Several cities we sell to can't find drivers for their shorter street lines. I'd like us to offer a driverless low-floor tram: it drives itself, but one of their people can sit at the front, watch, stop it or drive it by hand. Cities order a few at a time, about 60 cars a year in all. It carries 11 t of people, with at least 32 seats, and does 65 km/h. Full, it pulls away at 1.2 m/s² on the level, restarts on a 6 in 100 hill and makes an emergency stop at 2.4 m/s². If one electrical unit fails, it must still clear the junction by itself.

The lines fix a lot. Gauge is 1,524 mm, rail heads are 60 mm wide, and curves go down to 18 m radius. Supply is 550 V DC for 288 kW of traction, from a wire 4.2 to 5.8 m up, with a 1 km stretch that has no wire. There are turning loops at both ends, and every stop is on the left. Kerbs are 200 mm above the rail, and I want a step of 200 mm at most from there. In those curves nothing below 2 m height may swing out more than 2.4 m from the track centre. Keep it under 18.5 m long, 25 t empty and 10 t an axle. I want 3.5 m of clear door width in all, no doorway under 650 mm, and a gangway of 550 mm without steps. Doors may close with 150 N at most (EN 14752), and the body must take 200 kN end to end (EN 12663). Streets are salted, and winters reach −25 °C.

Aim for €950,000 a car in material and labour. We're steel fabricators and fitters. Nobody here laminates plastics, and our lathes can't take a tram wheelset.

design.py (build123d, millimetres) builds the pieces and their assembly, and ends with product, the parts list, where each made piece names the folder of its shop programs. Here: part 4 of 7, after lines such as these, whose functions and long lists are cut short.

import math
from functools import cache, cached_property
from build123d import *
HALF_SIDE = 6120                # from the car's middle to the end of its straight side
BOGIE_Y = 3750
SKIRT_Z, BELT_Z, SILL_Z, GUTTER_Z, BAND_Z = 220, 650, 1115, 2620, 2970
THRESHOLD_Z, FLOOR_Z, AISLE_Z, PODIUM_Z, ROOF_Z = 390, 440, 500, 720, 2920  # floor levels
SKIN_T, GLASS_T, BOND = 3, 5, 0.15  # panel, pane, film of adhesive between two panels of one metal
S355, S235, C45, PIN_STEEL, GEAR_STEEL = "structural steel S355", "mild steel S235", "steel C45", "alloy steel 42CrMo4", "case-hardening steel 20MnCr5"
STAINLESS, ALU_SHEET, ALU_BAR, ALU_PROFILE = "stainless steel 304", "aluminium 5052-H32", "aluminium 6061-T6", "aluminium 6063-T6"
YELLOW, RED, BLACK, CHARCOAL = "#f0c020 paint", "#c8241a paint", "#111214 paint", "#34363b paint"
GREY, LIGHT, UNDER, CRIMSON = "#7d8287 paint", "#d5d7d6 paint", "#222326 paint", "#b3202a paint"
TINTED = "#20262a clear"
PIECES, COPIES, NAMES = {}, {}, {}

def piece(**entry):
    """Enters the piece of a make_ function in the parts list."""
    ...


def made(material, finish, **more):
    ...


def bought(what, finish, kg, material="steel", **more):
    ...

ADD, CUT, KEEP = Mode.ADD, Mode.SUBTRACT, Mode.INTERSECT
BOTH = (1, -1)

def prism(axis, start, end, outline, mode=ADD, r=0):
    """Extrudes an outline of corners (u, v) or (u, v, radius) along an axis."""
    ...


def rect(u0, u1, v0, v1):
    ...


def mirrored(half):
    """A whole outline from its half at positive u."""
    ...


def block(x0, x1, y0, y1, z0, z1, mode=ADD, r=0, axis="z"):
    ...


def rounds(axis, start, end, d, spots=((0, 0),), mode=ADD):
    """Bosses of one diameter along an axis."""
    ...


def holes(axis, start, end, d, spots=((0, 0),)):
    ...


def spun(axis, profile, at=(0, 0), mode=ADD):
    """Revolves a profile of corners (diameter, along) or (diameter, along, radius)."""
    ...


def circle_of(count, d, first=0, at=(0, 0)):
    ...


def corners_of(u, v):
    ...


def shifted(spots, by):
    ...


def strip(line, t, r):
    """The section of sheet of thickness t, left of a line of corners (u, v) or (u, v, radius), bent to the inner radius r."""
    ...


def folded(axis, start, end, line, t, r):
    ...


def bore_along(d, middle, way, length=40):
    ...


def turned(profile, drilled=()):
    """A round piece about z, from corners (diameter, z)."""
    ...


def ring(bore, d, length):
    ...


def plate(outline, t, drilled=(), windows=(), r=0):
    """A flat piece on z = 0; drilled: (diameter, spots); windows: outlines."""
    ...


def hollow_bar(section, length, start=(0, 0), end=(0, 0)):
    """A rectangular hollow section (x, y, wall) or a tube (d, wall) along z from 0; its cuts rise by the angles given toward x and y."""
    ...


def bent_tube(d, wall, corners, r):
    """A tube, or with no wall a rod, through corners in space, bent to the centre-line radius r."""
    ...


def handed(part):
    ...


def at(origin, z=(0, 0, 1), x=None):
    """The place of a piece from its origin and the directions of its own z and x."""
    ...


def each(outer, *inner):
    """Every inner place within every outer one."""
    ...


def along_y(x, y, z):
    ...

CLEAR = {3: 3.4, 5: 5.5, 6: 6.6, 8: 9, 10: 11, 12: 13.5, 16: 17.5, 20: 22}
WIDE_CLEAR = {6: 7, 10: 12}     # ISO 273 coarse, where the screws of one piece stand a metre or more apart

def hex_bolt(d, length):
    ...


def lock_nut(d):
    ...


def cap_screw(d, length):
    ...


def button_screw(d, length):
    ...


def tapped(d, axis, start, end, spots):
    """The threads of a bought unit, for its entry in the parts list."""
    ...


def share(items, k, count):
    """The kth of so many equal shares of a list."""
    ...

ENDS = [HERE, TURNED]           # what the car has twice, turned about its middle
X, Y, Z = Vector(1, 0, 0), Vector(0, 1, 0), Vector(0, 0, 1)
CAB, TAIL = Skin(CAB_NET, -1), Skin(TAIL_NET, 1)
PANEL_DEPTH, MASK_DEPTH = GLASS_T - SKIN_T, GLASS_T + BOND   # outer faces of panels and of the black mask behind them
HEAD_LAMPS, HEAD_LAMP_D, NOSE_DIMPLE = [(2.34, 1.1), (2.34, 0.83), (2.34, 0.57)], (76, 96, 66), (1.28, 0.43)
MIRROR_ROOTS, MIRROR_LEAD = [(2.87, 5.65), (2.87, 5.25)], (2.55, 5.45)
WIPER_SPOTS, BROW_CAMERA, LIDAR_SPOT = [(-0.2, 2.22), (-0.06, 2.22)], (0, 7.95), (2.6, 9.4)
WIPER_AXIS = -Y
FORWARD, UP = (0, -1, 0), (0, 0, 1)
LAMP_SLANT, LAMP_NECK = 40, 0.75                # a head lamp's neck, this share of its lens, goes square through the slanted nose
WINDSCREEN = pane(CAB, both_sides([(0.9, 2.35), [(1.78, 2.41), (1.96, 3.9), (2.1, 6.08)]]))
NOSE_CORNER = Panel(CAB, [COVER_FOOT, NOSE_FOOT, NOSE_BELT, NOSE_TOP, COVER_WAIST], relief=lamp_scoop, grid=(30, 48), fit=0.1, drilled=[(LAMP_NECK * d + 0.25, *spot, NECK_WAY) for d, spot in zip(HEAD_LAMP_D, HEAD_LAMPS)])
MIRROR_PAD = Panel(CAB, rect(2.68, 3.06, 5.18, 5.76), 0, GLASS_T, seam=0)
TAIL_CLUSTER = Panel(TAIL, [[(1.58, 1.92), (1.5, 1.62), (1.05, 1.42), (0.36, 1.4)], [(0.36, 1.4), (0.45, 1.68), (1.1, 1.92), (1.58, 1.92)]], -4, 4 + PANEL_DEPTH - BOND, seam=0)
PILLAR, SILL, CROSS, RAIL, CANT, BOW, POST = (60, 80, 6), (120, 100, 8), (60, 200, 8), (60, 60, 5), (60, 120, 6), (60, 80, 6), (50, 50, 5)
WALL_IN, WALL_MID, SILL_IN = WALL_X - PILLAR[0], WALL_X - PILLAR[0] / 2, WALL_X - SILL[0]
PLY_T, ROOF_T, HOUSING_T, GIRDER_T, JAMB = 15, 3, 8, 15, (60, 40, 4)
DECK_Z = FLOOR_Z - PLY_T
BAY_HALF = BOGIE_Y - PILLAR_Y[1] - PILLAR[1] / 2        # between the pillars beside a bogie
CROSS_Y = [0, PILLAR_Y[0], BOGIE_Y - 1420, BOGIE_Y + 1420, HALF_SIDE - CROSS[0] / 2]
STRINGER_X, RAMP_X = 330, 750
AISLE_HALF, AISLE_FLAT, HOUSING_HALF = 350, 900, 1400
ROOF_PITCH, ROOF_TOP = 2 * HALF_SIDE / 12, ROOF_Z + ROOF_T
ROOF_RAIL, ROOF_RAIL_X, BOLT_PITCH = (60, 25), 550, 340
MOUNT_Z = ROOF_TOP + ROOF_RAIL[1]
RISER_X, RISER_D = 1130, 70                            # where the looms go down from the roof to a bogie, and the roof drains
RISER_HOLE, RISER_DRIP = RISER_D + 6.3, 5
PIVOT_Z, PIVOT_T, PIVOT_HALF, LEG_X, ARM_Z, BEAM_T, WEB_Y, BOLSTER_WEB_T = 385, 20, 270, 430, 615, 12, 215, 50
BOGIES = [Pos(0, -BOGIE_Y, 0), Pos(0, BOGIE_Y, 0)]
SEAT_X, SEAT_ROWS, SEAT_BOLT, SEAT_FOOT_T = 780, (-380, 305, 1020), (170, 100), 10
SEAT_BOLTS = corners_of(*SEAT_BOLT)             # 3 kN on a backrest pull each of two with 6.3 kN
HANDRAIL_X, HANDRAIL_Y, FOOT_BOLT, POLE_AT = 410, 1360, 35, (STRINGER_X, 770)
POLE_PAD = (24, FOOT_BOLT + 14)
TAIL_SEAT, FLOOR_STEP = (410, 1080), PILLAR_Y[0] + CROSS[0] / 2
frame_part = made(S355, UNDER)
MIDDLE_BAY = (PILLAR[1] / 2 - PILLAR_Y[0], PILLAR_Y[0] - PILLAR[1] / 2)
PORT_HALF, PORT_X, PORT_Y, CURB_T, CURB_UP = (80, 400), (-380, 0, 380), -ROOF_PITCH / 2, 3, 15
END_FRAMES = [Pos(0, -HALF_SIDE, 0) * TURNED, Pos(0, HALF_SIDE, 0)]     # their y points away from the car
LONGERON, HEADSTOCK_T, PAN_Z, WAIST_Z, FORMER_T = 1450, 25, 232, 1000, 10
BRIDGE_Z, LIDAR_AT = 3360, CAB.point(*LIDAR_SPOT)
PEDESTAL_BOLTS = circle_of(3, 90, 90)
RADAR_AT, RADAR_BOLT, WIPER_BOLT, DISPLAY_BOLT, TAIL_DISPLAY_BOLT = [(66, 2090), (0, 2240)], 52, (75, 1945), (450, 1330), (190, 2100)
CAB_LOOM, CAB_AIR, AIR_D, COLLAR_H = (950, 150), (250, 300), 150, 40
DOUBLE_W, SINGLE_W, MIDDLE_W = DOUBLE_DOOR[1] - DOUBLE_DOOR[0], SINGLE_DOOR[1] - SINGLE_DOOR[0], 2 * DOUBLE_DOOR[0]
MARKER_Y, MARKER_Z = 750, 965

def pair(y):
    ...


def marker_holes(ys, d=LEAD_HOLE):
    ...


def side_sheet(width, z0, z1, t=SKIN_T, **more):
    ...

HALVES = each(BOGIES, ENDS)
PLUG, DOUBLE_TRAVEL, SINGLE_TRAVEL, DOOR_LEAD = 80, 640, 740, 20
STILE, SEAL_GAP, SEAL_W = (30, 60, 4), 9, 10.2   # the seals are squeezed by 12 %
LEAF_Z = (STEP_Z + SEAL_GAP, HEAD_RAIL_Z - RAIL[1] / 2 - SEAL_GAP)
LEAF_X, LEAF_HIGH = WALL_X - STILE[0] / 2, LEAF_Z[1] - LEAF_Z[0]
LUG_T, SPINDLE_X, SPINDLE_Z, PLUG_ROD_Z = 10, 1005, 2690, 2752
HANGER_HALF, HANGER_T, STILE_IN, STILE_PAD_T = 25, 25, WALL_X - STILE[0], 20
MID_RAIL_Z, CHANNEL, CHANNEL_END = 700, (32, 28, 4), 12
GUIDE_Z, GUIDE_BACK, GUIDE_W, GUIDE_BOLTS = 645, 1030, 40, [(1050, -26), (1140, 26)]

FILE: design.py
@bought("toughened tinted door pane, 688 x 2248 x 5", TINTED, 19.3, "glass")
def make_double_leaf_pane():
    return side_sheet(DOUBLE_W / 2 - 2 * SEAL_GAP, *LEAF_Z, GLASS_T)


@bought("toughened tinted door pane, 838 x 2248 x 5", TINTED, 23.5, "glass")
def make_single_leaf_pane():
    return side_sheet(SINGLE_W - 2 * SEAL_GAP, *LEAF_Z, GLASS_T)


def hollow_seal(length):
    """A D-shaped bulb, with its foot on y = 0."""
    half, foot, wall = 14, 4, 2.5
    with BuildPart() as p:
        with BuildSketch():
            with BuildLine():
                Polyline((half, foot), (half, 0), (-half, 0), (-half, foot))
                ThreePointArc((-half, foot), (0, SEAL_W), (half, foot))
            make_face()
            with BuildLine():
                Polyline((half - 6, foot + 1.5), (half - 6, foot), (6 - half, foot), (6 - half, foot + 1.5))
                ThreePointArc((6 - half, foot + 1.5), (0, SEAL_W - wall), (half - 6, foot + 1.5))
            make_face(mode=CUT)
        extrude(amount=length)
    return p.part


@made("rubber EPDM", "black rubber")
def make_door_seal():
    return hollow_seal(LEAF_HIGH + 2 * SEAL_GAP)


@bought("sensitive door edge with a switch strip, 8k2, EN 14752", "black rubber", 0.6, "rubber EPDM")
def make_sensitive_edge():
    """A hand or a strap in it reverses the leaf, and keeps the door loop open."""
    return hollow_seal(LEAF_HIGH + 2 * SEAL_GAP)


@made("rubber EPDM", "black rubber")
def make_double_leaf_seal():
    return hollow_seal(DOUBLE_W / 2 - 2 * SEAL_GAP)


@made("rubber EPDM", "black rubber")
def make_single_leaf_seal():
    return hollow_seal(SINGLE_W - 2 * SEAL_GAP)


def leaf_seals(edge, way, width):
    return [at((LEAF_X, min(edge, edge + way * width) + SEAL_GAP, z), Y, X * s) for z, s in zip(LEAF_Z, BOTH)]


def guide_channel(width):
    """It is open below, for the roller that holds the leaf's foot."""
    w, h, wall = CHANNEL
    with BuildPart() as p:
        prism("z", 0, width - 2 * CHANNEL_END, mirrored([(w / 2 - wall, wall), (w / 2 - wall, h), (w / 2, h), (w / 2, 0)]))
    return p.part


@made(ALU_PROFILE, BLACK)
def make_double_leaf_channel():
    return guide_channel(DOUBLE_W / 2)


@made(ALU_PROFILE, BLACK)
def make_single_leaf_channel():
    return guide_channel(SINGLE_W)


ROLLER_X = STILE_IN - CHANNEL[0] / 2
DOOR_GUIDE = f"lower door guide: slider with roller, stroke {PLUG}, worked from the operator by a push-pull cable"


def leaf_channel(edge, way, width):
    return along_y(ROLLER_X, min(edge, edge + way * width) + CHANNEL_END, MID_RAIL_Z)


def at_jamb(edge, way, width, inward):
    """A place on the jamb that a leaf opens past, with z along the car into the doorway and x outward."""
    return at((0, edge + way * (width - inward), GUIDE_Z), -Y * way, X)


def guide_middle(edge, way, width):
    return edge + way * (width - LUG_T - GUIDE_W / 2)


@frame_part
def make_guide_lug():
    return plate(rect(GUIDE_BACK, STILE_IN - 5, -40, 40), LUG_T, [(8, GUIDE_BOLTS)], r=5)


@bought(DOOR_GUIDE, "aluminium", 0.9, "aluminium")
def make_guide_housing():
    with BuildPart() as p:
        block(GUIDE_BACK, GUIDE_BACK + PLUG + 50, -38, 38, 0, GUIDE_W, r=8)
        spun("x", [(0, GUIDE_BACK), (8, GUIDE_BACK), (8, GUIDE_BACK + 10), (28.1, GUIDE_BACK + 10), (28.1, GUIDE_BACK + PLUG + 20), (20.1, GUIDE_BACK + PLUG + 20), (20.1, GUIDE_BACK + PLUG + 50), (0, GUIDE_BACK + PLUG + 50)],
             (0, GUIDE_W / 2), CUT)
        holes("z", 0, GUIDE_W, CLEAR[8], GUIDE_BOLTS)
    return p.part


@bought(DOOR_GUIDE, "stainless steel", 0.6, "stainless steel")
def make_guide_slider():
    with BuildPart() as p:
        spun("x", [(0, GUIDE_BACK + 10), (28, GUIDE_BACK + 10), (28, GUIDE_BACK + 20), (20, GUIDE_BACK + 20), (20, ROLLER_X), (0, ROLLER_X)])
        block(ROLLER_X - 13, ROLLER_X + 13, -13, 13, -13, 23, r=4)
        rounds("z", 23, MID_RAIL_Z - GUIDE_Z - 8, CHANNEL[0] - 2 * CHANNEL[2] - 0.5, [(ROLLER_X, 0)])
    return p.part


@piece(bought="ISO4762 M8x50")
def make_guide_screw():
    return cap_screw(8, 50)


@bought("lit door push button 24 V, for bonding on glass", "#e8b820 plastic", 0.06, "PC")
def make_door_button():
    return turned([(0, 0), (88, 0), (84, 8), (56, 10), (54, 7), (0, 7)])


# ================================================================ floor, saloon and cab
FLOOR_HALF, END_FLOOR_L, SPACER_D = WALL_IN - 5, 1250, 18
DOOR_FLOOR_W, FLOOR_SEAM, END_FLOOR_Y = FLOOR_HALF + RAMP_X, CROSS_Y[1], HALF_SIDE - 22      # each panel runs over all stringers, and meets the next on a cross member
floor_part = made("plywood", "#565b60 paint")


def seat_holes(spots):
    return [(SPACER_D + 0.5, [bolt for spot in spots for bolt in shifted(SEAT_BOLTS, spot)])]


@floor_part
def make_middle_floor():
    outline = [(-FLOOR_HALF, 0), (FLOOR_HALF, 0), (FLOOR_HALF, FLOOR_STEP), (RAMP_X, FLOOR_STEP), (RAMP_X, FLOOR_SEAM), (-FLOOR_HALF, FLOOR_SEAM)]
    return plate(shifted(outline, (0, -FLOOR_STEP / 2)), PLY_T, seat_holes([(x, 0) for x in pair(SEAT_X)]),
                 [shifted(corners_of(POLE_PAD[0] + 1, POLE_PAD[1] + 1), (x, POLE_AT[1] - FLOOR_STEP / 2)) for x in pair(POLE_AT[0])])


@floor_part
def make_vestibule_floor():
    return plate(rect(0, DOOR_FLOOR_W, 0, BOGIE_Y - HOUSING_HALF - HOUSING_T - 1 - FLOOR_SEAM), PLY_T)


@floor_part
def make_end_vestibule_floor():
    return plate(rect(0, DOOR_FLOOR_W, 0, END_FLOOR_Y - BOGIE_Y - HOUSING_HALF - HOUSING_T - 1), PLY_T)


@floor_part
def make_cab_floor():
    return plate(mirrored([(FLOOR_HALF, -16), (1060, END_FLOOR_L)]), PLY_T)


@floor_part
def make_tail_floor():
    return plate(mirrored([(FLOOR_HALF, -16), (900, LONGERON - 10)]), PLY_T, seat_holes([(x, TAIL_SEAT[1]) for x in pair(TAIL_SEAT[0])]))


SEAT = "double passenger seat with leg, fire rated"
SEAT_LINE = [(-250, 375), (165, 355), (265, 960)]


@bought(SEAT, "#9aa0a6 plastic", 26, "steel and PA6-GF30")
def make_seat_shell():
    with BuildPart() as p:
        folded("x", -392, 392, SEAT_LINE, 20, 70)
        block(-6, 6, 195, 320, 560, 1000, CUT)
        block(-380, 380, -60, 40, 315, 370)
        prism("x", -110, 110, mirrored([(SEAT_BOLT[1] + 10, SEAT_FOOT_T), (40, 200), (40, 315)]))
        block(-SEAT_BOLT[0] - 25, SEAT_BOLT[0] + 25, -SEAT_BOLT[1] - 30, SEAT_BOLT[1] + 30, 0, SEAT_FOOT_T, r=20)
        holes("z", 0, SEAT_FOOT_T, CLEAR[8], SEAT_BOLTS)
    return p.part


@bought(SEAT, "#28457a fabric", 1.5, "foam")
def make_seat_cushion():
    with BuildPart() as p:
        folded("x", -180, 180, [corner[:2] for corner in strip(SEAT_LINE, 20, 70)[:2:-1]], 30, 40)
    return p.part


PODIUM_SEATS = each(BOGIES, [(x, y, PODIUM_Z) for x in pair(SEAT_X) for y in SEAT_ROWS])
FLOOR_SEATS = [Pos(x, y, FLOOR_Z) for x in pair(SEAT_X) for y in pair(FLOOR_STEP / 2)] + [Pos(x, HALF_SIDE + TAIL_SEAT[1], FLOOR_Z) for x in pair(TAIL_SEAT[0])]

@piece(bought="ISO4017 M8x20")
def make_seat_bolt():
    return hex_bolt(8, 20)


@bought(f"spacer sleeve {CLEAR[8]} x {SPACER_D} x {PLY_T}", "zinc steel", 0.02)
def make_seat_spacer():
    """The bolts clamp through it, and not through the plywood."""
    return ring(CLEAR[8], SPACER_D, PLY_T)


@piece(bought="ISO7040 M8")
def make_driver_seat_nut():
    return lock_nut(8)


@piece(bought="ISO4017 M8x35")
def make_floor_seat_bolt():
    return hex_bolt(8, 35)


CEILING_RAIL, CEILING_RAIL_T, FOOT_T, HANDRAIL_HEAD_T = (580, 700), 10, 6, 10
CEILING_Z, CEILING_HALF, CEILING_PITCH, LINING_T = ROOF_Z - BOW[1] - CEILING_RAIL_T, 610, 2030, 2
CEILINGS = each(ENDS, [(0, CEILING_PITCH * (k - 2.5), 0) for k in range(6)])
CEILING_SCREWS, COVE_SCREWS = [[(x, y) for y in (-900, 150, 900)] for x in (CEILING_HALF - 15, CEILING_RAIL[1] - 22)]
HANDRAIL_TOP = (635 - HANDRAIL_X, CEILING_Z - PODIUM_Z - FOOT_T - HANDRAIL_HEAD_T)
HANDRAIL = dict(d=32, wall=3, corners=[(0, 0, 0), (0, 0, 1500), (HANDRAIL_TOP[0], 0, 1900), (HANDRAIL_TOP[0], 0, HANDRAIL_TOP[1])], r=150)     # its crank springs enough to take up the frame's tolerance
HANDRAILS = each(HALVES, [(HANDRAIL_X, y, PODIUM_Z + FOOT_T) for y in pair(HANDRAIL_Y)])
# A grab rail hangs from each ceiling rail, 1900 over the aisle; four poles of the same tube stand under those of the middle
GRAB_X, GRAB_Z, GRAB_HALF, HEAD_X, GRAB_T = POLE_AT[0], 2400, 800, HANDRAIL_X + HANDRAIL_TOP[0], 8
POLE_TOP = GRAB_Z - HANDRAIL["d"] / 2 - PLY_T
POLE_L = POLE_TOP - FLOOR_Z - 2 * FOOT_T
POLES = [Pos(x, y, 0) * Rot(0, 0, 90) for x, y in corners_of(*POLE_AT)]
HANDRAIL_FEET = each(HANDRAILS, (0, 0, -FOOT_T)) + each(POLES, (0, 0, FLOOR_Z)) + each(POLES, at((0, 0, POLE_TOP), -Z))
HANDRAIL_HEADS = each(HANDRAILS, at((HANDRAIL_TOP[0], 0, HANDRAIL_TOP[1] + HANDRAIL_HEAD_T), -Z, Y)) + each(CEILINGS, [at((HEAD_X, y, CEILING_Z), -Z, Y) for y in pair(GRAB_HALF)])


@made(S355, YELLOW)
def make_grab_hanger():
    """A rider's pull of 1 kN bends its neck with 80 N/mm2."""
    out, up = HEAD_X - GRAB_X, CEILING_Z - HANDRAIL_HEAD_T - GRAB_Z
    with BuildPart() as p:
        prism("z", 0, GRAB_T, [(14, -14), (out + 20, up - 152, 70), (out + 20, up), (out - 20, up), (out - 20, up - 135, 30), (-14, 14)])
        rounds("z", 0, GRAB_T, 56)
        holes("z", 0, GRAB_T, HANDRAIL["d"] + 0.3, [(0, 0)])
    return p.part


@made(S355, YELLOW)
def make_saloon_pole():
    return hollow_bar((HANDRAIL["d"], HANDRAIL["wall"]), POLE_L)


@frame_part
def make_pole_pad():
    """It is welded on wherever a pole or an emergency handle is screwed on."""
    return plate(corners_of(*POLE_PAD[::-1]), PLY_T, [(8, [(x, 0) for x in pair(FOOT_BOLT)])], r=10)


@made(S355, YELLOW)
def make_handrail():
    return bent_tube(**HANDRAIL)


@made(S235, YELLOW)
def make_handrail_foot():
    return plate(corners_of(FOOT_BOLT + 14, 24), FOOT_T, [(CLEAR[8], [(x, 0) for x in pair(FOOT_BOLT)])], r=14)


@made(S235, YELLOW)
def make_handrail_head():
    return plate(corners_of(FOOT_BOLT + 14, 21), HANDRAIL_HEAD_T, [(CLEAR[8], [(x, 0) for x in pair(FOOT_BOLT)])], r=14)


@piece(bought="ISO7380 M8x16")
def make_handrail_screw():
    return button_screw(8, 16)


@made(S235, LIGHT)
def make_riser_pipe():
    """It is welded through the podium and the body bolster, so that rain from the roof falls outside the bogie's frame."""
    return hollow_bar((RISER_D + 6, 3), ROOF_Z - ARM_Z + RISER_DRIP)


@made(S235, LIGHT)
def make_ceiling_rail():
    """Panels, coves and handrails are screwed to it side by side, so that each comes off alone."""
    heads = {s * (abs(y - CEILING_PITCH * k) + e * FOOT_BOLT) for y, k in ((BOGIE_Y - HANDRAIL_Y, 1.5), (BOGIE_Y + HANDRAIL_Y, 2.5)) for s in BOTH for e in BOTH}
    heads |= {y + e * FOOT_BOLT for y in pair(GRAB_HALF) for e in BOTH}
    return plate(rect(*CEILING_RAIL, -CEILING_PITCH / 2, CEILING_PITCH / 2), CEILING_RAIL_T, [(6, CEILING_SCREWS + COVE_SCREWS), (8, [(HEAD_X, y) for y in sorted(heads)])])


def ceiling_panel(windows=()):
    return plate(corners_of(CEILING_HALF, CEILING_PITCH / 2 - 2), LINING_T, [(WIDE_CLEAR[6], [(s * x, s * y) for x, y in CEILING_SCREWS for s in BOTH])], windows)


@made(ALU_SHEET, LIGHT)
def make_ceiling_panel():
    return ceiling_panel()


@made(ALU_SHEET, LIGHT)
def make_intake_ceiling_panel():
    """It has the air duct's mouth, and a grille under each return port."""
    y, (half_x, half_y) = PORT_Y + CEILING_PITCH / 2, [half - CURB_T for half in PORT_HALF]
    grilles = [shifted(corners_of(14, half_y / 2 - 8), (x + 40 * (k - 1.5), y + v)) for x in PORT_X[::2] for k in range(4) for v in pair(half_y / 2)]
    return ceiling_panel([shifted(corners_of(half_x, half_y), (0, y)), *grilles])


DUCT_HALF, DUCT_DEEP, DUCT_LIP = 250, 130, 30      # 4000 m3/h flow both ways along it at 8.5 m/s


@made(ALU_SHEET, LIGHT)
def make_air_duct():
    """Its lengths are butted, and taped inside; its open ends blow at cab and tail."""
    with BuildPart() as p:
        half = [(DUCT_HALF + DUCT_LIP, 0), (DUCT_HALF, 0), (DUCT_HALF, -DUCT_DEEP)]
        folded("y", 0.5 - CEILING_PITCH / 2, CEILING_PITCH / 2 - 0.5, mirrored(half), LINING_T, 3)
        for x in (-180, -130, 130, 180):
            for y in pair(500):
                block(x - 7, x + 7, y - 380, y + 380, -DUCT_DEEP - LINING_T, -DUCT_DEEP, CUT, r=4)
    return p.part


@made(ALU_SHEET, LIGHT)
def make_ceiling_cove():
    """It covers the looms and the door operators."""
    x, z = CEILING_RAIL[1] + 3, CEILING_Z - LINING_T
    with BuildPart() as p:
        folded("y", 2 - CEILING_PITCH / 2, CEILING_PITCH / 2 - 2, [(x - 43, z), (x, z), (x, 2660), (830, 2575), (1040, 2575)], LINING_T, 3)
        holes("z", z, CEILING_Z, WIDE_CLEAR[6], COVE_SCREWS)
    return p.part


@piece(bought="ISO7380 M6x12")
def make_ceiling_screw():
    return button_screw(6, 12)


@bought("LED saloon light 24 V 30 W, 1800 long", "white plastic", 1.4, "PC")
def make_saloon_light():
    with BuildPart() as p:
        prism("y", -900, 900, [(-45, 0), (-40, -18, 10), (40, -18, 10), (45, 0)])
    return p.part


SHEAR_T, LIGHT_X = 3, 520
PARTITION, SCREEN, PARTITION_POST, PARTITION_POST_Z = (-150, 700), (-1060, -790), (40, 40, 3), (FLOOR_Z + 40, 2760)


def shear_plate(width, foot=FLOOR_Z, markers=()):
    """It lies on the inside of a bay, and laps its pillars and its sill rail."""
    return side_sheet(width + 50, foot, SILL_Z + 12, SHEAR_T, drilled=marker_holes(markers, 36) if markers else ())


@made(S235, LIGHT)
def make_bogie_bay_plate():
    return shear_plate(2 * BAY_HALF, PODIUM_Z, pair(MARKER_Y))


@made(S235, LIGHT)
def make_middle_bay_plate():
    return shear_plate(MIDDLE_BAY[1] - MIDDLE_BAY[0], markers=[0])


@made(S235, LIGHT)
def make_wide_bay_plate():
    return shear_plate(DOUBLE_W - 8)


@made(S235, LIGHT)
def make_narrow_bay_plate():
    return shear_plate(SINGLE_W - 8)


@made(S235, "#c9ae8e paint")
def make_cab_partition():
    return plate(rect(*PARTITION, DECK_Z, ROOF_Z - BOW[1]), SHEAR_T, [(50, [(LIGHT_X, CEILING_Z - 50)])])


@made(S235, "#c9ae8e paint")
def make_cab_screen():
    return plate(rect(*SCREEN, DECK_Z, ROOF_Z - BOW[1]), SHEAR_T, windows=[rect(SCREEN[0] + 50, SCREEN[1] - 50, 1500, 2400)])


@made(S235, "#c9ae8e paint")
def make_partition_post():
    return hollow_bar(PARTITION_POST, PARTITION_POST_Z[1] - PARTITION_POST_Z[0])


DRIVER_Y, PLINTH_Z, PLINTH_BOLTS = -6850, 760, corners_of(140, 140)


@made(S235, GREY)
def make_driver_plinth():
    with BuildPart() as p:
        high = PLINTH_Z - FLOOR_Z
        folded("y", -480, 330, [(460, 4), (400, 4), (400, high), (-400, high), (-400, 4), (-460, 4)], 4, 5)
        holes("z", high - 4, high, CLEAR[8], PLINTH_BOLTS)
    return p.part


@bought("sprung driver's seat with head rest", "#2c323c fabric", 38, "steel and foam")
def make_driver_seat():
    with BuildPart() as p:
        block(-165, 165, -165, 165, 0, 8, r=20)
        block(-110, 110, -120, 120, 8, 400, r=30)
        block(-250, 250, -280, 220, 400, 510, r=45, axis="x")
        prism("y", 130, 240, mirrored([(210, 480), (270, 900, 150), (220, 1100, 90), (70, 1110), (70, 1130), (150, 1130, 40), (150, 1345, 70)]))
        holes("z", 0, 8, CLEAR[8], PLINTH_BOLTS)
    return p.part


DESK_Y, DESK_Z, DESK_POSTS, DESK_HALF, HOOD_H, HOOD_T, RACK_Z = -7610, 1260, corners_of(490, 180), (600, 235), 220, 3.2, 700
DESK_HOLES = [(-330, -40), (330, -40), (0, -40), (470, 110), (-440, 110)]       # three monitors, controller, stop button
COMPUTER_AT, COMPUTER_BOLTS = (-250, 0), corners_of(170, 100)
BOARD_AT, BOARD_HALF, BOARD_HOLES, BOARD_T, STANDOFF_H = (250, 40), (80, 50), [*corners_of(74, 44), (0, 30), (12, -33)], 1.6, 10
BOARD_TERMINALS = {"supply": (-48, 43), "button": (-24, 43), "watchdog": (0, 43), "breaker": (24, 43), "brakes": (48, 43),
                   "handles": (-24, -43), "doors": (0, -43), "battery": (24, -43), "enable": (48, -43), "reverse": (-48, -43)}
SWITCH_AT, SWITCH_BOLTS = (250, -110), [(-105, 0), (105, 0)]
FUSES_AT, FUSES_BOLTS = (35, 0), corners_of(55, 185)
RACK_BOLTS = shifted(COMPUTER_BOLTS, COMPUTER_AT) + shifted(SWITCH_BOLTS, SWITCH_AT) + shifted(FUSES_BOLTS, FUSES_AT)
# one socket for each lead, as (x, y, height)
COMPUTER_SOCKETS = [(x, 95, 132) for x in range(-132, 133, 24)]
SWITCH_PORTS = [(x, y, 72) for x in range(-77, 78, 22) for y in pair(20)]
FUSED_SOCKETS = [(x, y, 82) for y in range(150, -151, -30) for x in range(-45, 46, 30)]


def sockets_on(spots):
    rounds("z", spots[0][2] - 12, spots[0][2], 15, [spot[:2] for spot in spots])


@frame_part
def make_desk_post():
    return hollow_bar(POST, DESK_Z - 4 - PAN_Z - FORMER_T)


@frame_part
def make_desk_plate():
    return plate(corners_of(DESK_HALF[0] + 10, DESK_HALF[1] + 10), 4, windows=[corners_of(500, 145)], r=70)


@made(S235, UNDER)
def make_rack_shelf():
    return plate(corners_of(DESK_POSTS[0][0] - POST[0] / 2, 210), 6, [(6, RACK_BOLTS), (3, shifted(BOARD_HOLES, BOARD_AT))])


def hood(wall):
    """The desk's hood, or with a wall the room inside it."""
    inset = wall / math.cos(math.radians(12))
    with BuildPart() as p:
        with BuildSketch():
            RectangleRounded(2 * (DESK_HALF[0] - inset), 2 * (DESK_HALF[1] - inset), 110 - inset)
        extrude(amount=HOOD_H - wall, taper=12)
        fillet(p.edges().group_by(Axis.Z)[-1], 28 - wall)
    return p.part


@made("ABS V0", "#4a5158 plastic")
def make_desk_hood():
    outside, inside = hood(0), hood(HOOD_T)
    with BuildPart() as p:
        add(outside)
        add(inside, mode=CUT)
        holes("z", HOOD_H - 10, HOOD_H, 22.5, DESK_HOLES)
    return p.part


PANEL_THREAD = [{"male": True, "d": 22, "pitch": 1.5, "from": [0, 0, 0], "to": [0, 0, -18]}]


@bought("cab monitor 10 inch, 24 V 12 W, on a stalk", "#20344e plastic", 1.2, "ABS", threads=PANEL_THREAD)
def make_monitor():
    with BuildPart() as p:
        spun("z", [(0, -18), (22, -18), (22, 0), (60, 0), (30, 15), (30, 60), (0, 60)])
        block(-135, 135, -18, 18, 50, 230, r=12, axis="y")
        block(-120, 120, 16, 18, 65, 215, CUT)
    return p.part


@bought("master controller with vigilance handle, 24 V, and a contact that is closed while the handle is held", "black plastic", 1.5, "PA6", threads=PANEL_THREAD)
def make_master_controller():
    return turned([(0, -18), (22, -18), (22, 0), (70, 0), (60, 20), (16, 35), (16, 80), (44, 90), (44, 125, 15), (0, 125)])


@bought("emergency stop button 22 mm, 40 mm head, twist release, 2 NC", "red plastic", 0.06, "PA6", threads=PANEL_THREAD)
def make_stop_button():
    """Its contact block is drawn round"""
    return turned([(0, -47), (19, -47), (19, -18), (22, -18), (22, 0), (29.5, 0), (29.5, 11), (22, 11), (22, 20), (40, 20), (40, 39, 9), (0, 39)])


@bought("panel nut M22 x 1.5", "black plastic", 0.005, "PA6", threads=[{"male": False, "d": 22, "pitch": 1.5, "from": [0, 0, 0], "to": [0, 0, 7]}])
def make_panel_nut():
    return plate(circle_of(6, 32), 7, [(22, [(0, 0)])])


@bought("self-driving computer, 65 TFLOPS, 24 V 300 W, with CAN and vehicle controller", "aluminium", 9, "aluminium")
def make_driving_computer():
    with BuildPart() as p:
        block(-185, 185, -120, 120, 0, 4, r=10)
        block(-150, 150, -120, 120, 4, 120)
        with Locations((0, -25, 108)), GridLocations(24, 1, 12, 1):
            Box(16, 190, 30, mode=CUT)
        sockets_on(COMPUTER_SOCKETS)
        holes("z", 0, 4, CLEAR[6], COMPUTER_BOLTS)
    return p.part


@bought("railway Ethernet switch with power for 14 sensors, 24 V 180 W", CHARCOAL, 1.8, "aluminium")
def make_ethernet_switch():
    with BuildPart() as p:
        block(-118, 118, -45, 45, 0, 4, r=8)
        block(-90, 90, -45, 45, 4, 60)
        sockets_on(SWITCH_PORTS)
        holes("z", 0, 4, CLEAR[6], SWITCH_BOLTS)
    return p.part


@bought("fuse and relay panel 24 V 160 A, switched over CAN, with 44 keyed sockets", GREY, 4, "aluminium")
def make_fuse_panel():
    with BuildPart() as p:
        block(-70, 70, -197, 197, 0, 4, r=8)
        block(-68, 68, -172, 172, 4, 70, r=6)
        sockets_on(FUSED_SOCKETS)
        holes("z", 0, 4, CLEAR[6], FUSES_BOLTS)
    return p.part


@made("FR4", "green")
def make_safety_loop_board():
    return plate(corners_of(*BOARD_HALF), BOARD_T, [(3.2, BOARD_HOLES)])


@bought("hexagon standoff M3 x 10, male and female", "brass", 0.002, "brass", threads=[{"male": True, "d": 3, "pitch": 0.5, "from": [0, 0, 0], "to": [0, 0, -6]}, *tapped(3, "z", STANDOFF_H, 3, [(0, 0)])])
def make_board_standoff():
    with BuildPart() as p:
        prism("z", 0, STANDOFF_H, circle_of(6, 6.35))
        rounds("z", -6, 0, 3)
        holes("z", 3, STANDOFF_H, 3)
    return p.part


@piece(bought="ISO4762 M3x6")
def make_board_screw():
    return cap_screw(3, 6)


@bought("LED route display 24 V 60 W", "#6f787c paint", 14, "aluminium", threads=tapped(8, "z", 0, -20, [(x, 0) for x in pair(DISPLAY_BOLT[0])]))
def make_route_display():
    with BuildPart() as p:
        block(-590, 590, -45, 45, -400, -125, r=15, axis="y")
        block(-560, 560, -45, -42, -375, -150, CUT)
        rounds("z", -125, 0, 36, [(x, 0) for x in pair(DISPLAY_BOLT[0])])
        holes("z", -20, 0, 8, [(x, 0) for x in pair(DISPLAY_BOLT[0])])
    return p.part


@bought("LED tail display 24 V 20 W, on a stand", "#26282b paint", 6, "aluminium")
def make_tail_display():
    with BuildPart() as p:
        block(-215, 215, -20, 20, 0, 4, r=8)
        rounds("z", 4, 320, 30, [(x, 0) for x in pair(140)])
        block(-360, 360, -22, 22, 310, 510, r=12, axis="y")
        block(-340, 340, 19, 22, 330, 490, CUT)
        holes("z", 0, 4, CLEAR[6], [(x, 0) for x in pair(TAIL_DISPLAY_BOLT[0])])
    return p.part


TAIL_DISPLAY = Pos(0, HALF_SIDE + TAIL_DISPLAY_BOLT[1], WAIST_Z + FORMER_T)
DESK, RACK = Pos(0, DESK_Y, DESK_Z + BOND), Pos(0, DESK_Y, RACK_Z)
DESK_SPOTS = each([DESK], [(*spot, HOOD_H) for spot in DESK_HOLES])

# ================================================================ equipment on the roof and under the floor
# first bolt along the roof rails and length, both in bolt pitches
ROOF_PLAN = {"cab climate": (-17.5, 1), "inverter 1": (-11.5, 2), "battery": (-8.5, 3), "climate": (-4.5, 5), "converter": (1.5, 2), "breaker": (4.5, 1), "inverter 2": (11.5, 2), "resistor": (14.5, 1), "accumulator": (16.5, 1)}
CASE_HALF, CAB_UNIT_FACE, CAB_AIR_Z = ROOF_RAIL_X - 30, -BOLT_PITCH / 2 - 110, 3120


def roof_y(name):
    return BOLT_PITCH * (ROOF_PLAN[name][0] + ROOF_PLAN[name][1] / 2)


def on_roof(*names):
    return [(0, roof_y(name), MOUNT_Z) for name in names]


def roof_case(name, high, fans=0, louvres=0):
    half = BOLT_PITCH * ROOF_PLAN[name][1] / 2
    with BuildPart() as p:
        block(-ROOF_RAIL_X - 25, ROOF_RAIL_X + 25, -half - 40, half + 40, 0, 8, r=15)
        block(-CASE_HALF, CASE_HALF, -half - 110, half + 110, 0, high - 40, r=25)
        block(-CASE_HALF - 6, CASE_HALF + 6, -half - 116, half + 116, high - 40, high, r=30)
        for k in range(fans):
            spun("z", rect(110, 460, high - 30, high), (0, (k - (fans - 1) / 2) * 560), CUT)
        for k in range(louvres):
            block(-CASE_HALF + 60, CASE_HALF - 60, -half - 70 + k * (2 * half + 110) / (louvres - 1), -half - 40 + k * (2 * half + 110) / (louvres - 1), high - 25, high, CUT)
        holes("z", 0, 8, WIDE_CLEAR[10], corners_of(ROOF_RAIL_X, half))
    return p.part


@bought("cab air conditioner 400 V 3 kW", LIGHT, 120, "aluminium")
def make_cab_climate_unit():
    with BuildPart() as p:
        add(roof_case("cab climate", 330, fans=1))
        holes("y", CAB_UNIT_FACE, CAB_UNIT_FACE + 60, AIR_D, [(x, CAB_AIR_Z - MOUNT_Z) for x in pair(CAB_AIR[0])])
    return p.part


@bought(f"air duct elbow {AIR_D}, galvanised", "zinc steel", 1.1)
def make_air_elbow():
    """One blows into the cab, and the other draws from it."""
    reach = HALF_SIDE + CAB_AIR[1] + roof_y("cab climate") + CAB_UNIT_FACE
    return bent_tube(AIR_D + 2.2, 1, [(0, reach, CAB_AIR_Z - ROOF_TOP), (0, 0, CAB_AIR_Z - ROOF_TOP), (0, 0, 2)], AIR_D)


CAB_AIRWAYS = [Pos(x, -HALF_SIDE - CAB_AIR[1], ROOF_TOP) for x in pair(CAB_AIR[0])]


@bought("two-motor traction inverter 550 V DC, 2 x 250 A, with line filter, fan and hard-wired inputs for enable and reverse", GREY, 340, "aluminium")
def make_traction_inverter():
    return roof_case("inverter 1", 400, louvres=9)


@bought("lithium titanate traction battery 500 V 30 kWh, with two-way DC/DC converter 400 to 720 V 300 A, fuse, contactors held in by the safety loop, protection and thermistors", GREY, 810, "steel")
def make_traction_battery():
    return roof_case("battery", 400)


@bought("saloon air conditioner and heater 400 V 24 kW, 4000 m3/h, up to half of it fresh air", LIGHT, 520, "aluminium")
def make_saloon_climate_unit():
    """A foam gasket round each port bears on the roof; it is drawn squeezed."""
    with BuildPart() as p:
        add(roof_case("climate", 400, fans=3))
        for x in PORT_X:
            port = lambda grow: shifted(corners_of(PORT_HALF[0] + grow, PORT_HALF[1] + grow), (x, PORT_Y - roof_y("climate")))
            prism("z", ROOF_TOP - MOUNT_Z, 0, port(30), r=20)
            prism("z", ROOF_TOP - MOUNT_Z, 120, port(2), CUT)
    return p.part


@bought("auxiliary converter 550 V DC to 400 V 35 kVA and 24 V 300 A", GREY, 310, "aluminium")
def make_auxiliary_converter():
    return roof_case("converter", 380, louvres=6)


@bought("main breaker 1000 A with surge arrester, precharge and line contactor", GREY, 130, "aluminium")
def make_main_breaker():
    return roof_case("breaker", 340)


@bought("brake resistor 2 x 1.6 ohm, 400 kW", "stainless steel", 150, "stainless steel")
def make_brake_resistor():
    return roof_case("resistor", 380, louvres=9)


@bought("24 V 200 Ah battery in its case, with fuses and CAN-switched contactors", GREY, 230, "steel")
def make_auxiliary_battery():
    return roof_case("accumulator", 320)


@bought("satellite positioning aerial, 5 V", "white plastic", 0.4, "ASA")
def make_satellite_aerial():
    return turned([(0, 0), (150, 0), (150, 25), (70, 60, 30), (0, 60)])


TRAY_X, TRAY_Z, TRAY_BOLTS = (STRINGER_X + RAMP_X - CROSS[0] / 2) / 2, 397, corners_of(110, 205)
# the units hang under their trays, and are changed and filled from the pit
TRAYS = [place * Rot(0, 180, 0) for place in [Pos(x, -5500, TRAY_Z) for x in pair(TRAY_X)] + [Pos(-s * TRAY_X, s * 2000, TRAY_Z) for s in BOTH]]


@frame_part
def make_underfloor_tray():
    return plate(corners_of(TRAY_X - STRINGER_X - CROSS[0] / 2, 230), 8, [(8, TRAY_BOLTS)])


def underfloor_unit(round_tank):
    with BuildPart() as p:
        block(-130, 130, -222, 222, 0, 8, r=12)
        block(-125, 125, -180, 20 if round_tank else 180, 8, 170, r=20)
        if round_tank:
            rounds("y", 20, 180, 120, [(x, 80) for x in pair(62)])
        holes("z", 0, 8, CLEAR[8], TRAY_BOLTS)
    return p.part


@bought("heated sander with blower and 10 litres of sand, 24 V 8 A", "stainless steel", 30, "stainless steel")
def make_sander():
    return underfloor_unit(False)


@bought("hydraulic brake unit 24 V 12 A, 120 bar, three steps", "aluminium", 28, "aluminium")
def make_brake_hydraulic_unit():
    return underfloor_unit(True)


# ================================================================ lamps, sensors, mirrors and wiper
LAMP_BACK = 70


def lamp(d, gasket):
    """A round lamp that shines along z, with a slanted foot and neck."""
    lens, neck = 0.45 * d + 1.3 * gasket, Plane(Rot(0, LAMP_SLANT, 0))
    with BuildPart() as p:
        spun("z", [(0, -d), (d, -d), (d, lens), (d - 10, lens), (d - 10, lens - 3), (d / 2, lens + 4, 20), (0, lens + 4)])
        split(bisect_by=neck.offset(gasket))
        with BuildSketch(neck.offset(gasket)):
            Circle(LAMP_NECK * d / 2)
        extrude(amount=-gasket - LAMP_BACK)
    return p.part


def head_lamps(k):
    p = NOSE_CORNER.point(*HEAD_LAMPS[k])
    return [at((s * p.X, p.Y, p.Z), FORWARD, (s, 0, 0)) for s in BOTH]


def on_both(panel, spot):
    return [panel.place(s * spot[0], spot[1]) for s in BOTH]


@bought("sealed LED indicator 76 mm, 24 V 6 W", "#7c7f80 plastic", 0.3, "PC")
def make_indicator_lamp():
    return lamp(HEAD_LAMP_D[0], 11)


@bought("sealed LED head lamp 96 mm, 24 V 25 W", "#fffbea plastic", 0.6, "PC")
def make_head_lamp():
    return lamp(HEAD_LAMP_D[1], 2)


@bought("sealed LED fog lamp 66 mm, 24 V 10 W", "#7c7f80 plastic", 0.25, "PC")
def make_fog_lamp():
    return lamp(HEAD_LAMP_D[2], 2)


@bought("red LED marker 110 x 36, 24 V 1 W", "#ff3a24 plastic", 0.05, "PC")
def make_red_marker():
    return plate(corners_of(55, 18), 12, r=16)


@bought("amber LED side marker 60 mm, 24 V 1 W", "#ff8c1a plastic", 0.05, "PC")
def make_amber_marker():
    return turned([(0, 0), (60, 0), (60, 26, 22), (0, 26)])


@bought("sealed rear lamp cluster, left, 24 V 12 W", "#7c7f80 plastic", 0.6, "PC")
def make_tail_cluster_left():
    return TAIL_CLUSTER.part()


@bought("sealed rear lamp cluster, right, 24 V 12 W", "#7c7f80 plastic", 0.6, "PC")
def make_tail_cluster_right():
    return handed(make_tail_cluster_left())


@bought("LED stop and tail lamp 120 mm, 24 V 4 W", "#e01810 plastic", 0.15, "PC")
def make_tail_lamp():
    return turned([(0, 0), (120, 0), (116, 10), (80, 12), (76, 8), (0, 8)])


@bought("dome camera, powered over Ethernet, 5 W", "#8b8e90 paint", 0.35, "aluminium")
def make_dome_camera():
    return turned([(0, 0), (84, 0), (84, 32), (76, 38), (66, 38), (66, 66, 27), (0, 66)])


CAMERA_FOOT = CAB.under(*BROW_CAMERA, PANEL_DEPTH - BOND)


@bought("forward camera in a heated box, powered over Ethernet, 12 W", LIGHT, 1.6, "aluminium")
def make_brow_camera():
    n = CAB.normal(*BROW_CAMERA)
    with BuildPart() as p:
        block(-105, 105, -70, 110, -15, 125, r=10, axis="y")
        prism("z", -40, -15, mirrored([(140, -100, 15), (110, 30)]))
        block(-80, 75, -70, -62, 15, 115, CUT)
        split(bisect_by=Plane((0, 0, 0), z_dir=n), keep=Keep.TOP)
    return p.part


@bought("forward camera in a heated box, powered over Ethernet, 12 W", "black plastic", 0.1, "glass")
def make_camera_window():
    with BuildPart() as p:
        block(-79, 74, -66, -62, 16, 114)
        spun("y", rect(30, 54, -76, -66), (0, 65))
    return p.part


LIDAR = "360 degree lidar, 200 m, 24 V 20 W"
PEDESTAL_H, PEDESTAL_SKIRT = 125, 100
PEDESTAL = [(40, 0), (118, 0), (120, 1), (120, PEDESTAL_SKIRT), (186, PEDESTAL_SKIRT), (186, PEDESTAL_SKIRT + 5), (150, PEDESTAL_H), (40, PEDESTAL_H)]


@made(ALU_BAR, LIGHT)
def make_lidar_pedestal():
    return turned(PEDESTAL, [(11, PEDESTAL_BOLTS)])


@bought(LIDAR, LIGHT, 0.5, "aluminium", threads=tapped(8, "z", 0, 16, PEDESTAL_BOLTS))
def make_lidar_base():
    with BuildPart() as p:
        spun("z", [(0, 0), (150, 0), (150, 20), (60, 20), (60, 90), (150, 90), (150, 116, 8), (0, 116)])
        holes("z", 0, 16, 8, PEDESTAL_BOLTS)
    return p.part


@bought(LIDAR, "#0c1a14 plastic", 0.5, "PC")
def make_lidar_window():
    return turned(rect(138, 146, 20, 90))


@piece(bought="ISO4762 M8x140")
def make_lidar_screw():
    return cap_screw(8, 140)


PEDESTALS = [Pos(x, LIDAR_AT.Y, BRIDGE_Z) for x in pair(LIDAR_AT.X)]


@bought("77 GHz radar, 150 m, 24 V 8 W", "black plastic", 0.5, "PBT-GF30")
def make_radar():
    """It looks through a window in the apron."""
    with BuildPart() as p:
        block(-65, 65, -22, 22, 0, 4, r=6)
        block(-38, 38, -16, 16, 4, 95, r=6)
        holes("z", 0, 4, CLEAR[6], [(x, 0) for x in pair(RADAR_BOLT)])
    return p.part


RADARS = each(END_FRAMES[:1], [(x, RADAR_AT[0][1], WAIST_Z + FORMER_T) for x in pair(RADAR_AT[0][0])]) + each(END_FRAMES[1:], (*RADAR_AT[1], WAIST_Z + FORMER_T))
MIRROR_TOP = Vector(1322, -8185, 2590)


@made(S355, BLACK)
def make_mirror_pad_left():
    return MIRROR_PAD.part()


@made(S355, BLACK)
def make_mirror_pad_right():
    return handed(make_mirror_pad_left())


ARM_ROOT, STAY_ROOT = [CAB.under(*spot, -0.1) for spot in MIRROR_ROOTS]
ARM_WAY = CAB.normal(*MIRROR_ROOTS[0])
ARM_BEND = ARM_ROOT + ARM_WAY * 120
ARM_TIP = Vector(MIRROR_TOP.X, MIRROR_TOP.Y, ARM_BEND.Z)
on_arm = lambda f: ARM_BEND + (ARM_TIP - ARM_BEND) * f - Z * 22.6
MIRROR_ARM = dict(d=25, wall=3, corners=[tuple(p - ARM_ROOT) for p in (ARM_ROOT, ARM_BEND, ARM_TIP, MIRROR_TOP - Z * 60)], r=80)
MIRROR_STAY = dict(d=20, wall=2.5, corners=[tuple(p - STAY_ROOT) for p in (STAY_ROOT, STAY_ROOT + CAB.normal(*MIRROR_ROOTS[1]) * 90, on_arm(0.32), on_arm(0.48))], r=70)


def other_side(p):
    return -p.X, p.Y, p.Z


@made(S355, BLACK)
def make_mirror_arm_left():
    return bent_tube(**MIRROR_ARM)


@made(S355, BLACK)
def make_mirror_arm_right():
    return handed(make_mirror_arm_left())


@made(S355, BLACK)
def make_mirror_stay_left():
    return bent_tube(**MIRROR_STAY)


@made(S355, BLACK)
def make_mirror_stay_right():
    return handed(make_mirror_stay_left())


MIRROR = "heated bus mirror 215 x 430, 24 V 30 W, with a clamp for a 25 tube"


@bought(MIRROR, "#1b1c20 plastic", 2.2, "ABS")
def make_mirror_head():
    with BuildPart() as p:
        block(-107, 107, -55, 55, -430, 0, r=50, axis="y")
        fillet(p.edges().group_by(Axis.Y)[0], 35)
        block(-97, 97, 45, 55, -420, -10, CUT, r=40, axis="y")
        holes("z", -60, 0, 25)
    return p.part


@bought(MIRROR, "chrome", 0.5, "glass")
def make_mirror_glass():
    with BuildPart() as p:
        block(-95, 95, 45, 48, -418, -12, r=38, axis="y")
    return p.part


KERB_STALK, KERB_TILT = (12, 95), 40
KERB_MIRROR = Pos(*other_side(ARM_BEND + (ARM_TIP - ARM_BEND) * 0.7)) * Pos(0, 0, -MIRROR_ARM["d"] / 2 - KERB_STALK[1])


@bought("convex kerb mirror 190, on a stalk with a clip for a 25 tube", "#1b1c20 plastic", 0.4, "ABS")
def make_kerb_mirror():
    dish = turned([(0, -14), (184, -6), (190, 0), (184, 6), (0, 16)])
    with BuildPart() as p:
        with Locations(Pos(18, 0, -6) * Rot(0, -KERB_TILT, 0)):
            add(dish)
        rounds("z", -12, 34, 26)
        rounds("z", 34, KERB_STALK[1] - 6, KERB_STALK[0])
        rounds("z", KERB_STALK[1] - 6, KERB_STALK[1] + MIRROR_ARM["d"] / 2, 44)
        bore_along(MIRROR_ARM["d"], (0, 0, KERB_STALK[1] + MIRROR_ARM["d"] / 2), Vector(other_side(ARM_TIP - ARM_BEND)).normalized(), 60)
    return p.part


MIRRORS = [tuple(MIRROR_TOP), other_side(MIRROR_TOP)]
WIPER, WIPER_BLADE = "wiper gear motor with two spindles, 24 V 6 A, 60 N m", "twin wiper arm with an 840 blade"
WIPER_AT = at(CAB.point(*WIPER_SPOTS[0]), WIPER_AXIS)
WIPER_GAP = CAB.point(*WIPER_SPOTS[1]).X - CAB.point(*WIPER_SPOTS[0]).X
WIPER_ARM, WIPER_PARKED, WIPER_SWEEP = 780, 35, 72
# Each arm swings toward the glass on a sprung knuckle. Its tip is bent and twisted, so that the blade leans with the screen and has only 3 to flex in its sweep
KNUCKLE, WIPER_DIP, TIP_BEND, BLADE_HALF, LIP_H = (40, 60), 18, (-6.7, -2.5), 420, 9
WIPER_LIFTS = [(0, 0), (6, 0.8), (18, 1.7), (36, 2.5), (60, 2.85), (WIPER_SWEEP, 2.6)]     # at so much of the sweep, the glass lifts the knuckle by so many degrees
SPRING_PEGS, PEG_D, WIPER_COIL = [(24, 41), (115, -8)], 4, dict(wire=2.5, outer=14)      # on the head and on the arm
WIPER_HEADS = each([WIPER_AT], [Pos(x, 0, 0) * Rot(0, 0, WIPER_PARKED) for x in (0, WIPER_GAP)])
KNUCKLE_AT, ARM_EYE = Pos(0, *KNUCKLE) * Rot(-WIPER_DIP, 0, 0), Pos(0, WIPER_ARM - KNUCKLE[0], 10) * Rot(*TIP_BEND, 0)
WIPER_TIP = WIPER_HEADS[0] * KNUCKLE_AT * ARM_EYE * Rot(0, 0, -WIPER_PARKED)
BLADE_BALL = (WIPER_TIP.inverse() * WIPER_HEADS[1] * KNUCKLE_AT * ARM_EYE).position
PEG_TO_PEG = (KNUCKLE_AT * Pos(0, *SPRING_PEGS[1])).position - Vector(0, *SPRING_PEGS[0])
WIPER_FOOT = Vector(0, -HALF_SIDE - WIPER_BOLT[1], WAIST_Z + FORMER_T)


@bought(WIPER, "black paint", 3.2, "aluminium")
def make_wiper_drive():
    spindles = Plane(Pos(-WIPER_FOOT) * WIPER_AT)
    with BuildPart() as p:
        block(-95, 95, -25, 25, 0, 6, r=8)
        block(-45, 30, -20, 20, 6, 170)
        holes("z", 0, 6, CLEAR[8], [(x, 0) for x in pair(WIPER_BOLT[0])])
        with Locations(spindles.location):
            with Locations((WIPER_GAP / 2, 0, -110)):
                Box(110, 90, 150)
            with Locations((-110, 0, -110)):
                Cylinder(34, 160, rotation=(0, 90, 0))
            with Locations((0, 0, -10), (WIPER_GAP, 0, -10)):
                Cylinder(11, 60)
                Cylinder(6.05, 60, mode=CUT)
    return p.part


@bought(WIPER, "steel", 0.1)
def make_wiper_spindle():
    return turned([(0, -39.9), (12, -39.9), (12, 20.1), (18, 20.1), (18, 24), (12, 24), (12, 44), (0, 44)])


@bought(WIPER_BLADE, "black paint", 0.12, "zinc")
def make_wiper_head():
    y, z = KNUCKLE
    with BuildPart() as p:
        rounds("z", 24, z + 8, 26)
        prism("x", -10, 10, [(0, 34), (30, 34), (y + 8, z - 8), (y + 8, z + 8, 8), (0, z + 8)])
        block(-7.5, 7.5, 14, y + 8, 24, z - 10, CUT)
        rounds("x", -7.5, 7.5, PEG_D, SPRING_PEGS[:1])
        holes("z", 24, 46, 11.97)
        holes("x", -10, 10, 6.1, [KNUCKLE])
    return p.part


@bought(WIPER_BLADE, "black paint", 0.5)
def make_wiper_arm():
    end = ARM_EYE.position.Y
    with BuildPart() as p:
        prism("x", -13, 13, [(-8, -10, 5), (20, -20, 8), (135, -16, 8), (190, 7), (190, 13), (-8, 13)])
        block(-10.1, 10.1, -8, 160, -20, 10, CUT)
        rounds("x", -10.1, 10.1, 6)
        rounds("x", -10.1, 10.1, PEG_D, SPRING_PEGS[1:])
        prism("z", 7, 13, [(-7, 190), (7, 190), (5, end - 6), (-5, end - 6)])
        with Locations(ARM_EYE):
            Cylinder(11, 10)
            Cylinder(4.05, 10, mode=CUT)
    return p.part


@bought(WIPER_BLADE, "stainless steel", 0.05, "spring steel")
def make_wiper_spring():
    """31 longer than it is free, it pulls with 240 N on a lever of 22: the pair presses the blade on with 14 N. Coil and hooks are drawn as one tube"""
    with BuildPart() as p:
        spun("z", rect(WIPER_COIL["outer"] - 2 * WIPER_COIL["wire"], WIPER_COIL["outer"], -5, PEG_TO_PEG.length + 5))
        holes("x", -10, 10, PEG_D + 0.1, [(0, 0), (0, PEG_TO_PEG.length)])
    return p.part


def on_screen(y):
    """The height of the windscreen under the blade, so far along it."""
    u, v = 0, 3
    for _ in range(20):
        p = Plane(WIPER_TIP).to_local_coords(WINDSCREEN.point(u, v))
        u, v = u + (BLADE_BALL.X / 2 - p.X) / 450, v + (y - p.Y) / 550
    return p.Z


def blade_band(width, low, high):
    """A strip along the blade, between two heights over the glass."""
    with BuildSketch(Plane.YZ.offset(BLADE_BALL.X / 2)) as band:
        with BuildLine():
            curves = [Spline([(BLADE_HALF * k / 3, on_screen(BLADE_HALF * k / 3) + h) for k in range(-3, 4)]) for h in (low, high)]
            for end in (0, 1):
                Line(*[curve @ end for curve in curves])
        make_face()
    extrude(band.sketch, width / 2, both=True)


@bought(WIPER_BLADE, "black rubber", 0.35, "rubber and steel")
def make_wiper_blade():
    """A rubber lip and its spring beam under a link, which turns on a pin in the driven arm and on a ball in the other."""
    x, y, z = BLADE_BALL
    with BuildPart() as p:
        blade_band(12, LIP_H, LIP_H + 6)
        blade_band(2, 0.1, LIP_H + 2)
        block(x / 2 - 6, x / 2 + 6, -40, 40, on_screen(0) + LIP_H + 3, z - 12, r=5, axis="x")
        block(-12, x + 12, -14, 14, z - 18, z - 10, r=10)
        spun("z", [(0, z - 10), (16, z - 10), (16, -5.1), (8, -5.1), (8, 5.1), (14, 5.1), (14, 8), (0, 8)])
        spun("z", [(0, z - 10), (6, z - 10), (6, z + 5.8), (11, z + 5.8), (11, z + 8), (0, z + 8)], (x, y))
        with Locations(BLADE_BALL):
            Sphere(4)
    return p.part

@piece(bought="ISO4762 M6x12")
def make_radar_screw():
    return cap_screw(6, 12)


@piece(bought="ISO4017 M8x16")
def make_tray_bolt():
    return hex_bolt(8, 16)


# ================================================================ names, seams and steps of assembly
def named(titles, k=0, count=1):
    """The copies of these pieces; or, of each, the kth of so many equal shares."""
    return [name for title in titles.split(", ") for name in share(NAMES[title], k, count)]


def one(title, k=0):
    return NAMES[title][k]


def copy_of(name):
    title, _, number = name.rpartition("-")
    return COPIES[title][int(number) - 1]


@cache
def box_of(name):
    box = copy_of(name).bounding_box(optimal=False)
    return tuple(box.min), tuple(box.max)


def near(a, b, gap=0.3):
    return all(low - gap <= top and bottom - gap <= high for low, high, bottom, top in zip(*box_of(a), *box_of(b)))


GAPS = {}


def gap_between(a, b):
    """Pairs of the same pieces that lie alike are measured once."""
    p, q = copy_of(a), copy_of(b)
    place = p.location.inverse() * q.location
    key = (a.rpartition("-")[0], b.rpartition("-")[0], *listed(place.position), *listed(place.orientation))
    if key not in GAPS:
        GAPS[key] = p.distance_to(q)
    return GAPS[key]


def touching(kind, names, others=None, but=()):
    """A join wherever one of these copies meets another, or one of the others, on more than an edge; but: pairs of pieces that stay apart."""
    pairs = [(a, b) for k, a in enumerate(names) for b in (names[k + 1:] if others is None else others) if near(a, b) and {a.rpartition("-")[0], b.rpartition("-")[0]} not in but]
    wide = lambda a, b: sum(min(high, top) - max(low, bottom) > 1 for low, high, bottom, top in zip(*box_of(a), *box_of(b))) > 1
    return [[a, b, kind] for a, b in pairs if wide(a, b) and gap_between(a, b) < 0.2]


def paired(kind, titles, others):
    """Joins the copies of two lists in turn; the shorter list is shared out evenly."""
    a, b = named(titles), named(others)
    count = max(len(a), len(b))
    return [[a[k * len(a) // count], b[k * len(b) // count], kind] for k in range(count)]


def pressed_home(pins, seats):
    """Each pin's seat is pressed into the piece that lies under its head."""
    holds = lambda name, p: all(low < c < high for low, high, c in zip(*box_of(name), p))
    return [[pin, next(seat for seat in seats if holds(seat, point(copy_of(pin).location, 0, 0, -5))), "press"] for pin in pins]


def on_hand(title, side):
    """The copies of a piece, or of its left or right hand, that reach one side of the car."""
    if title not in COPIES:
        return named(f"{title} {'left' if side > 0 else 'right'}")
    return [name for name in named(title) if max(side * corner[0] for corner in box_of(name)) > 10]


def bonded(table):
    """The beads of adhesive under pieces of the skin, on both sides of the car."""
    beads = {(a, b) for title, under in table.items() for side in BOTH for a in on_hand(title, side) for other in under.split(", ") for b in on_hand(other, side) if near(a, b, 1)}
    return [[a, b, "glue"] for a, b in sorted(beads)]


def turned_by(place, way):
    return (Location((0, 0, 0), place.orientation) * Pos(Vector(way))).position


def own(way):
    return lambda name: turned_by(copy_of(name).location, way)


def outside(name):
    return X * math.copysign(1, sum(corner[0] for corner in box_of(name)))


def inside(name):
    return -outside(name)


def endwise(name):
    return Y * math.copysign(1, sum(corner[1] for corner in box_of(name)))


def to_middle(name):
    return X * -sum(corner[0] for corner in box_of(name)) / 2


def to_middle_bay(name):
    return Y * -sum(corner[1] for corner in box_of(name)) / 2


def listed(v, digits=3):
    return [round(c, digits) + 0.0 for c in Vector(v)]
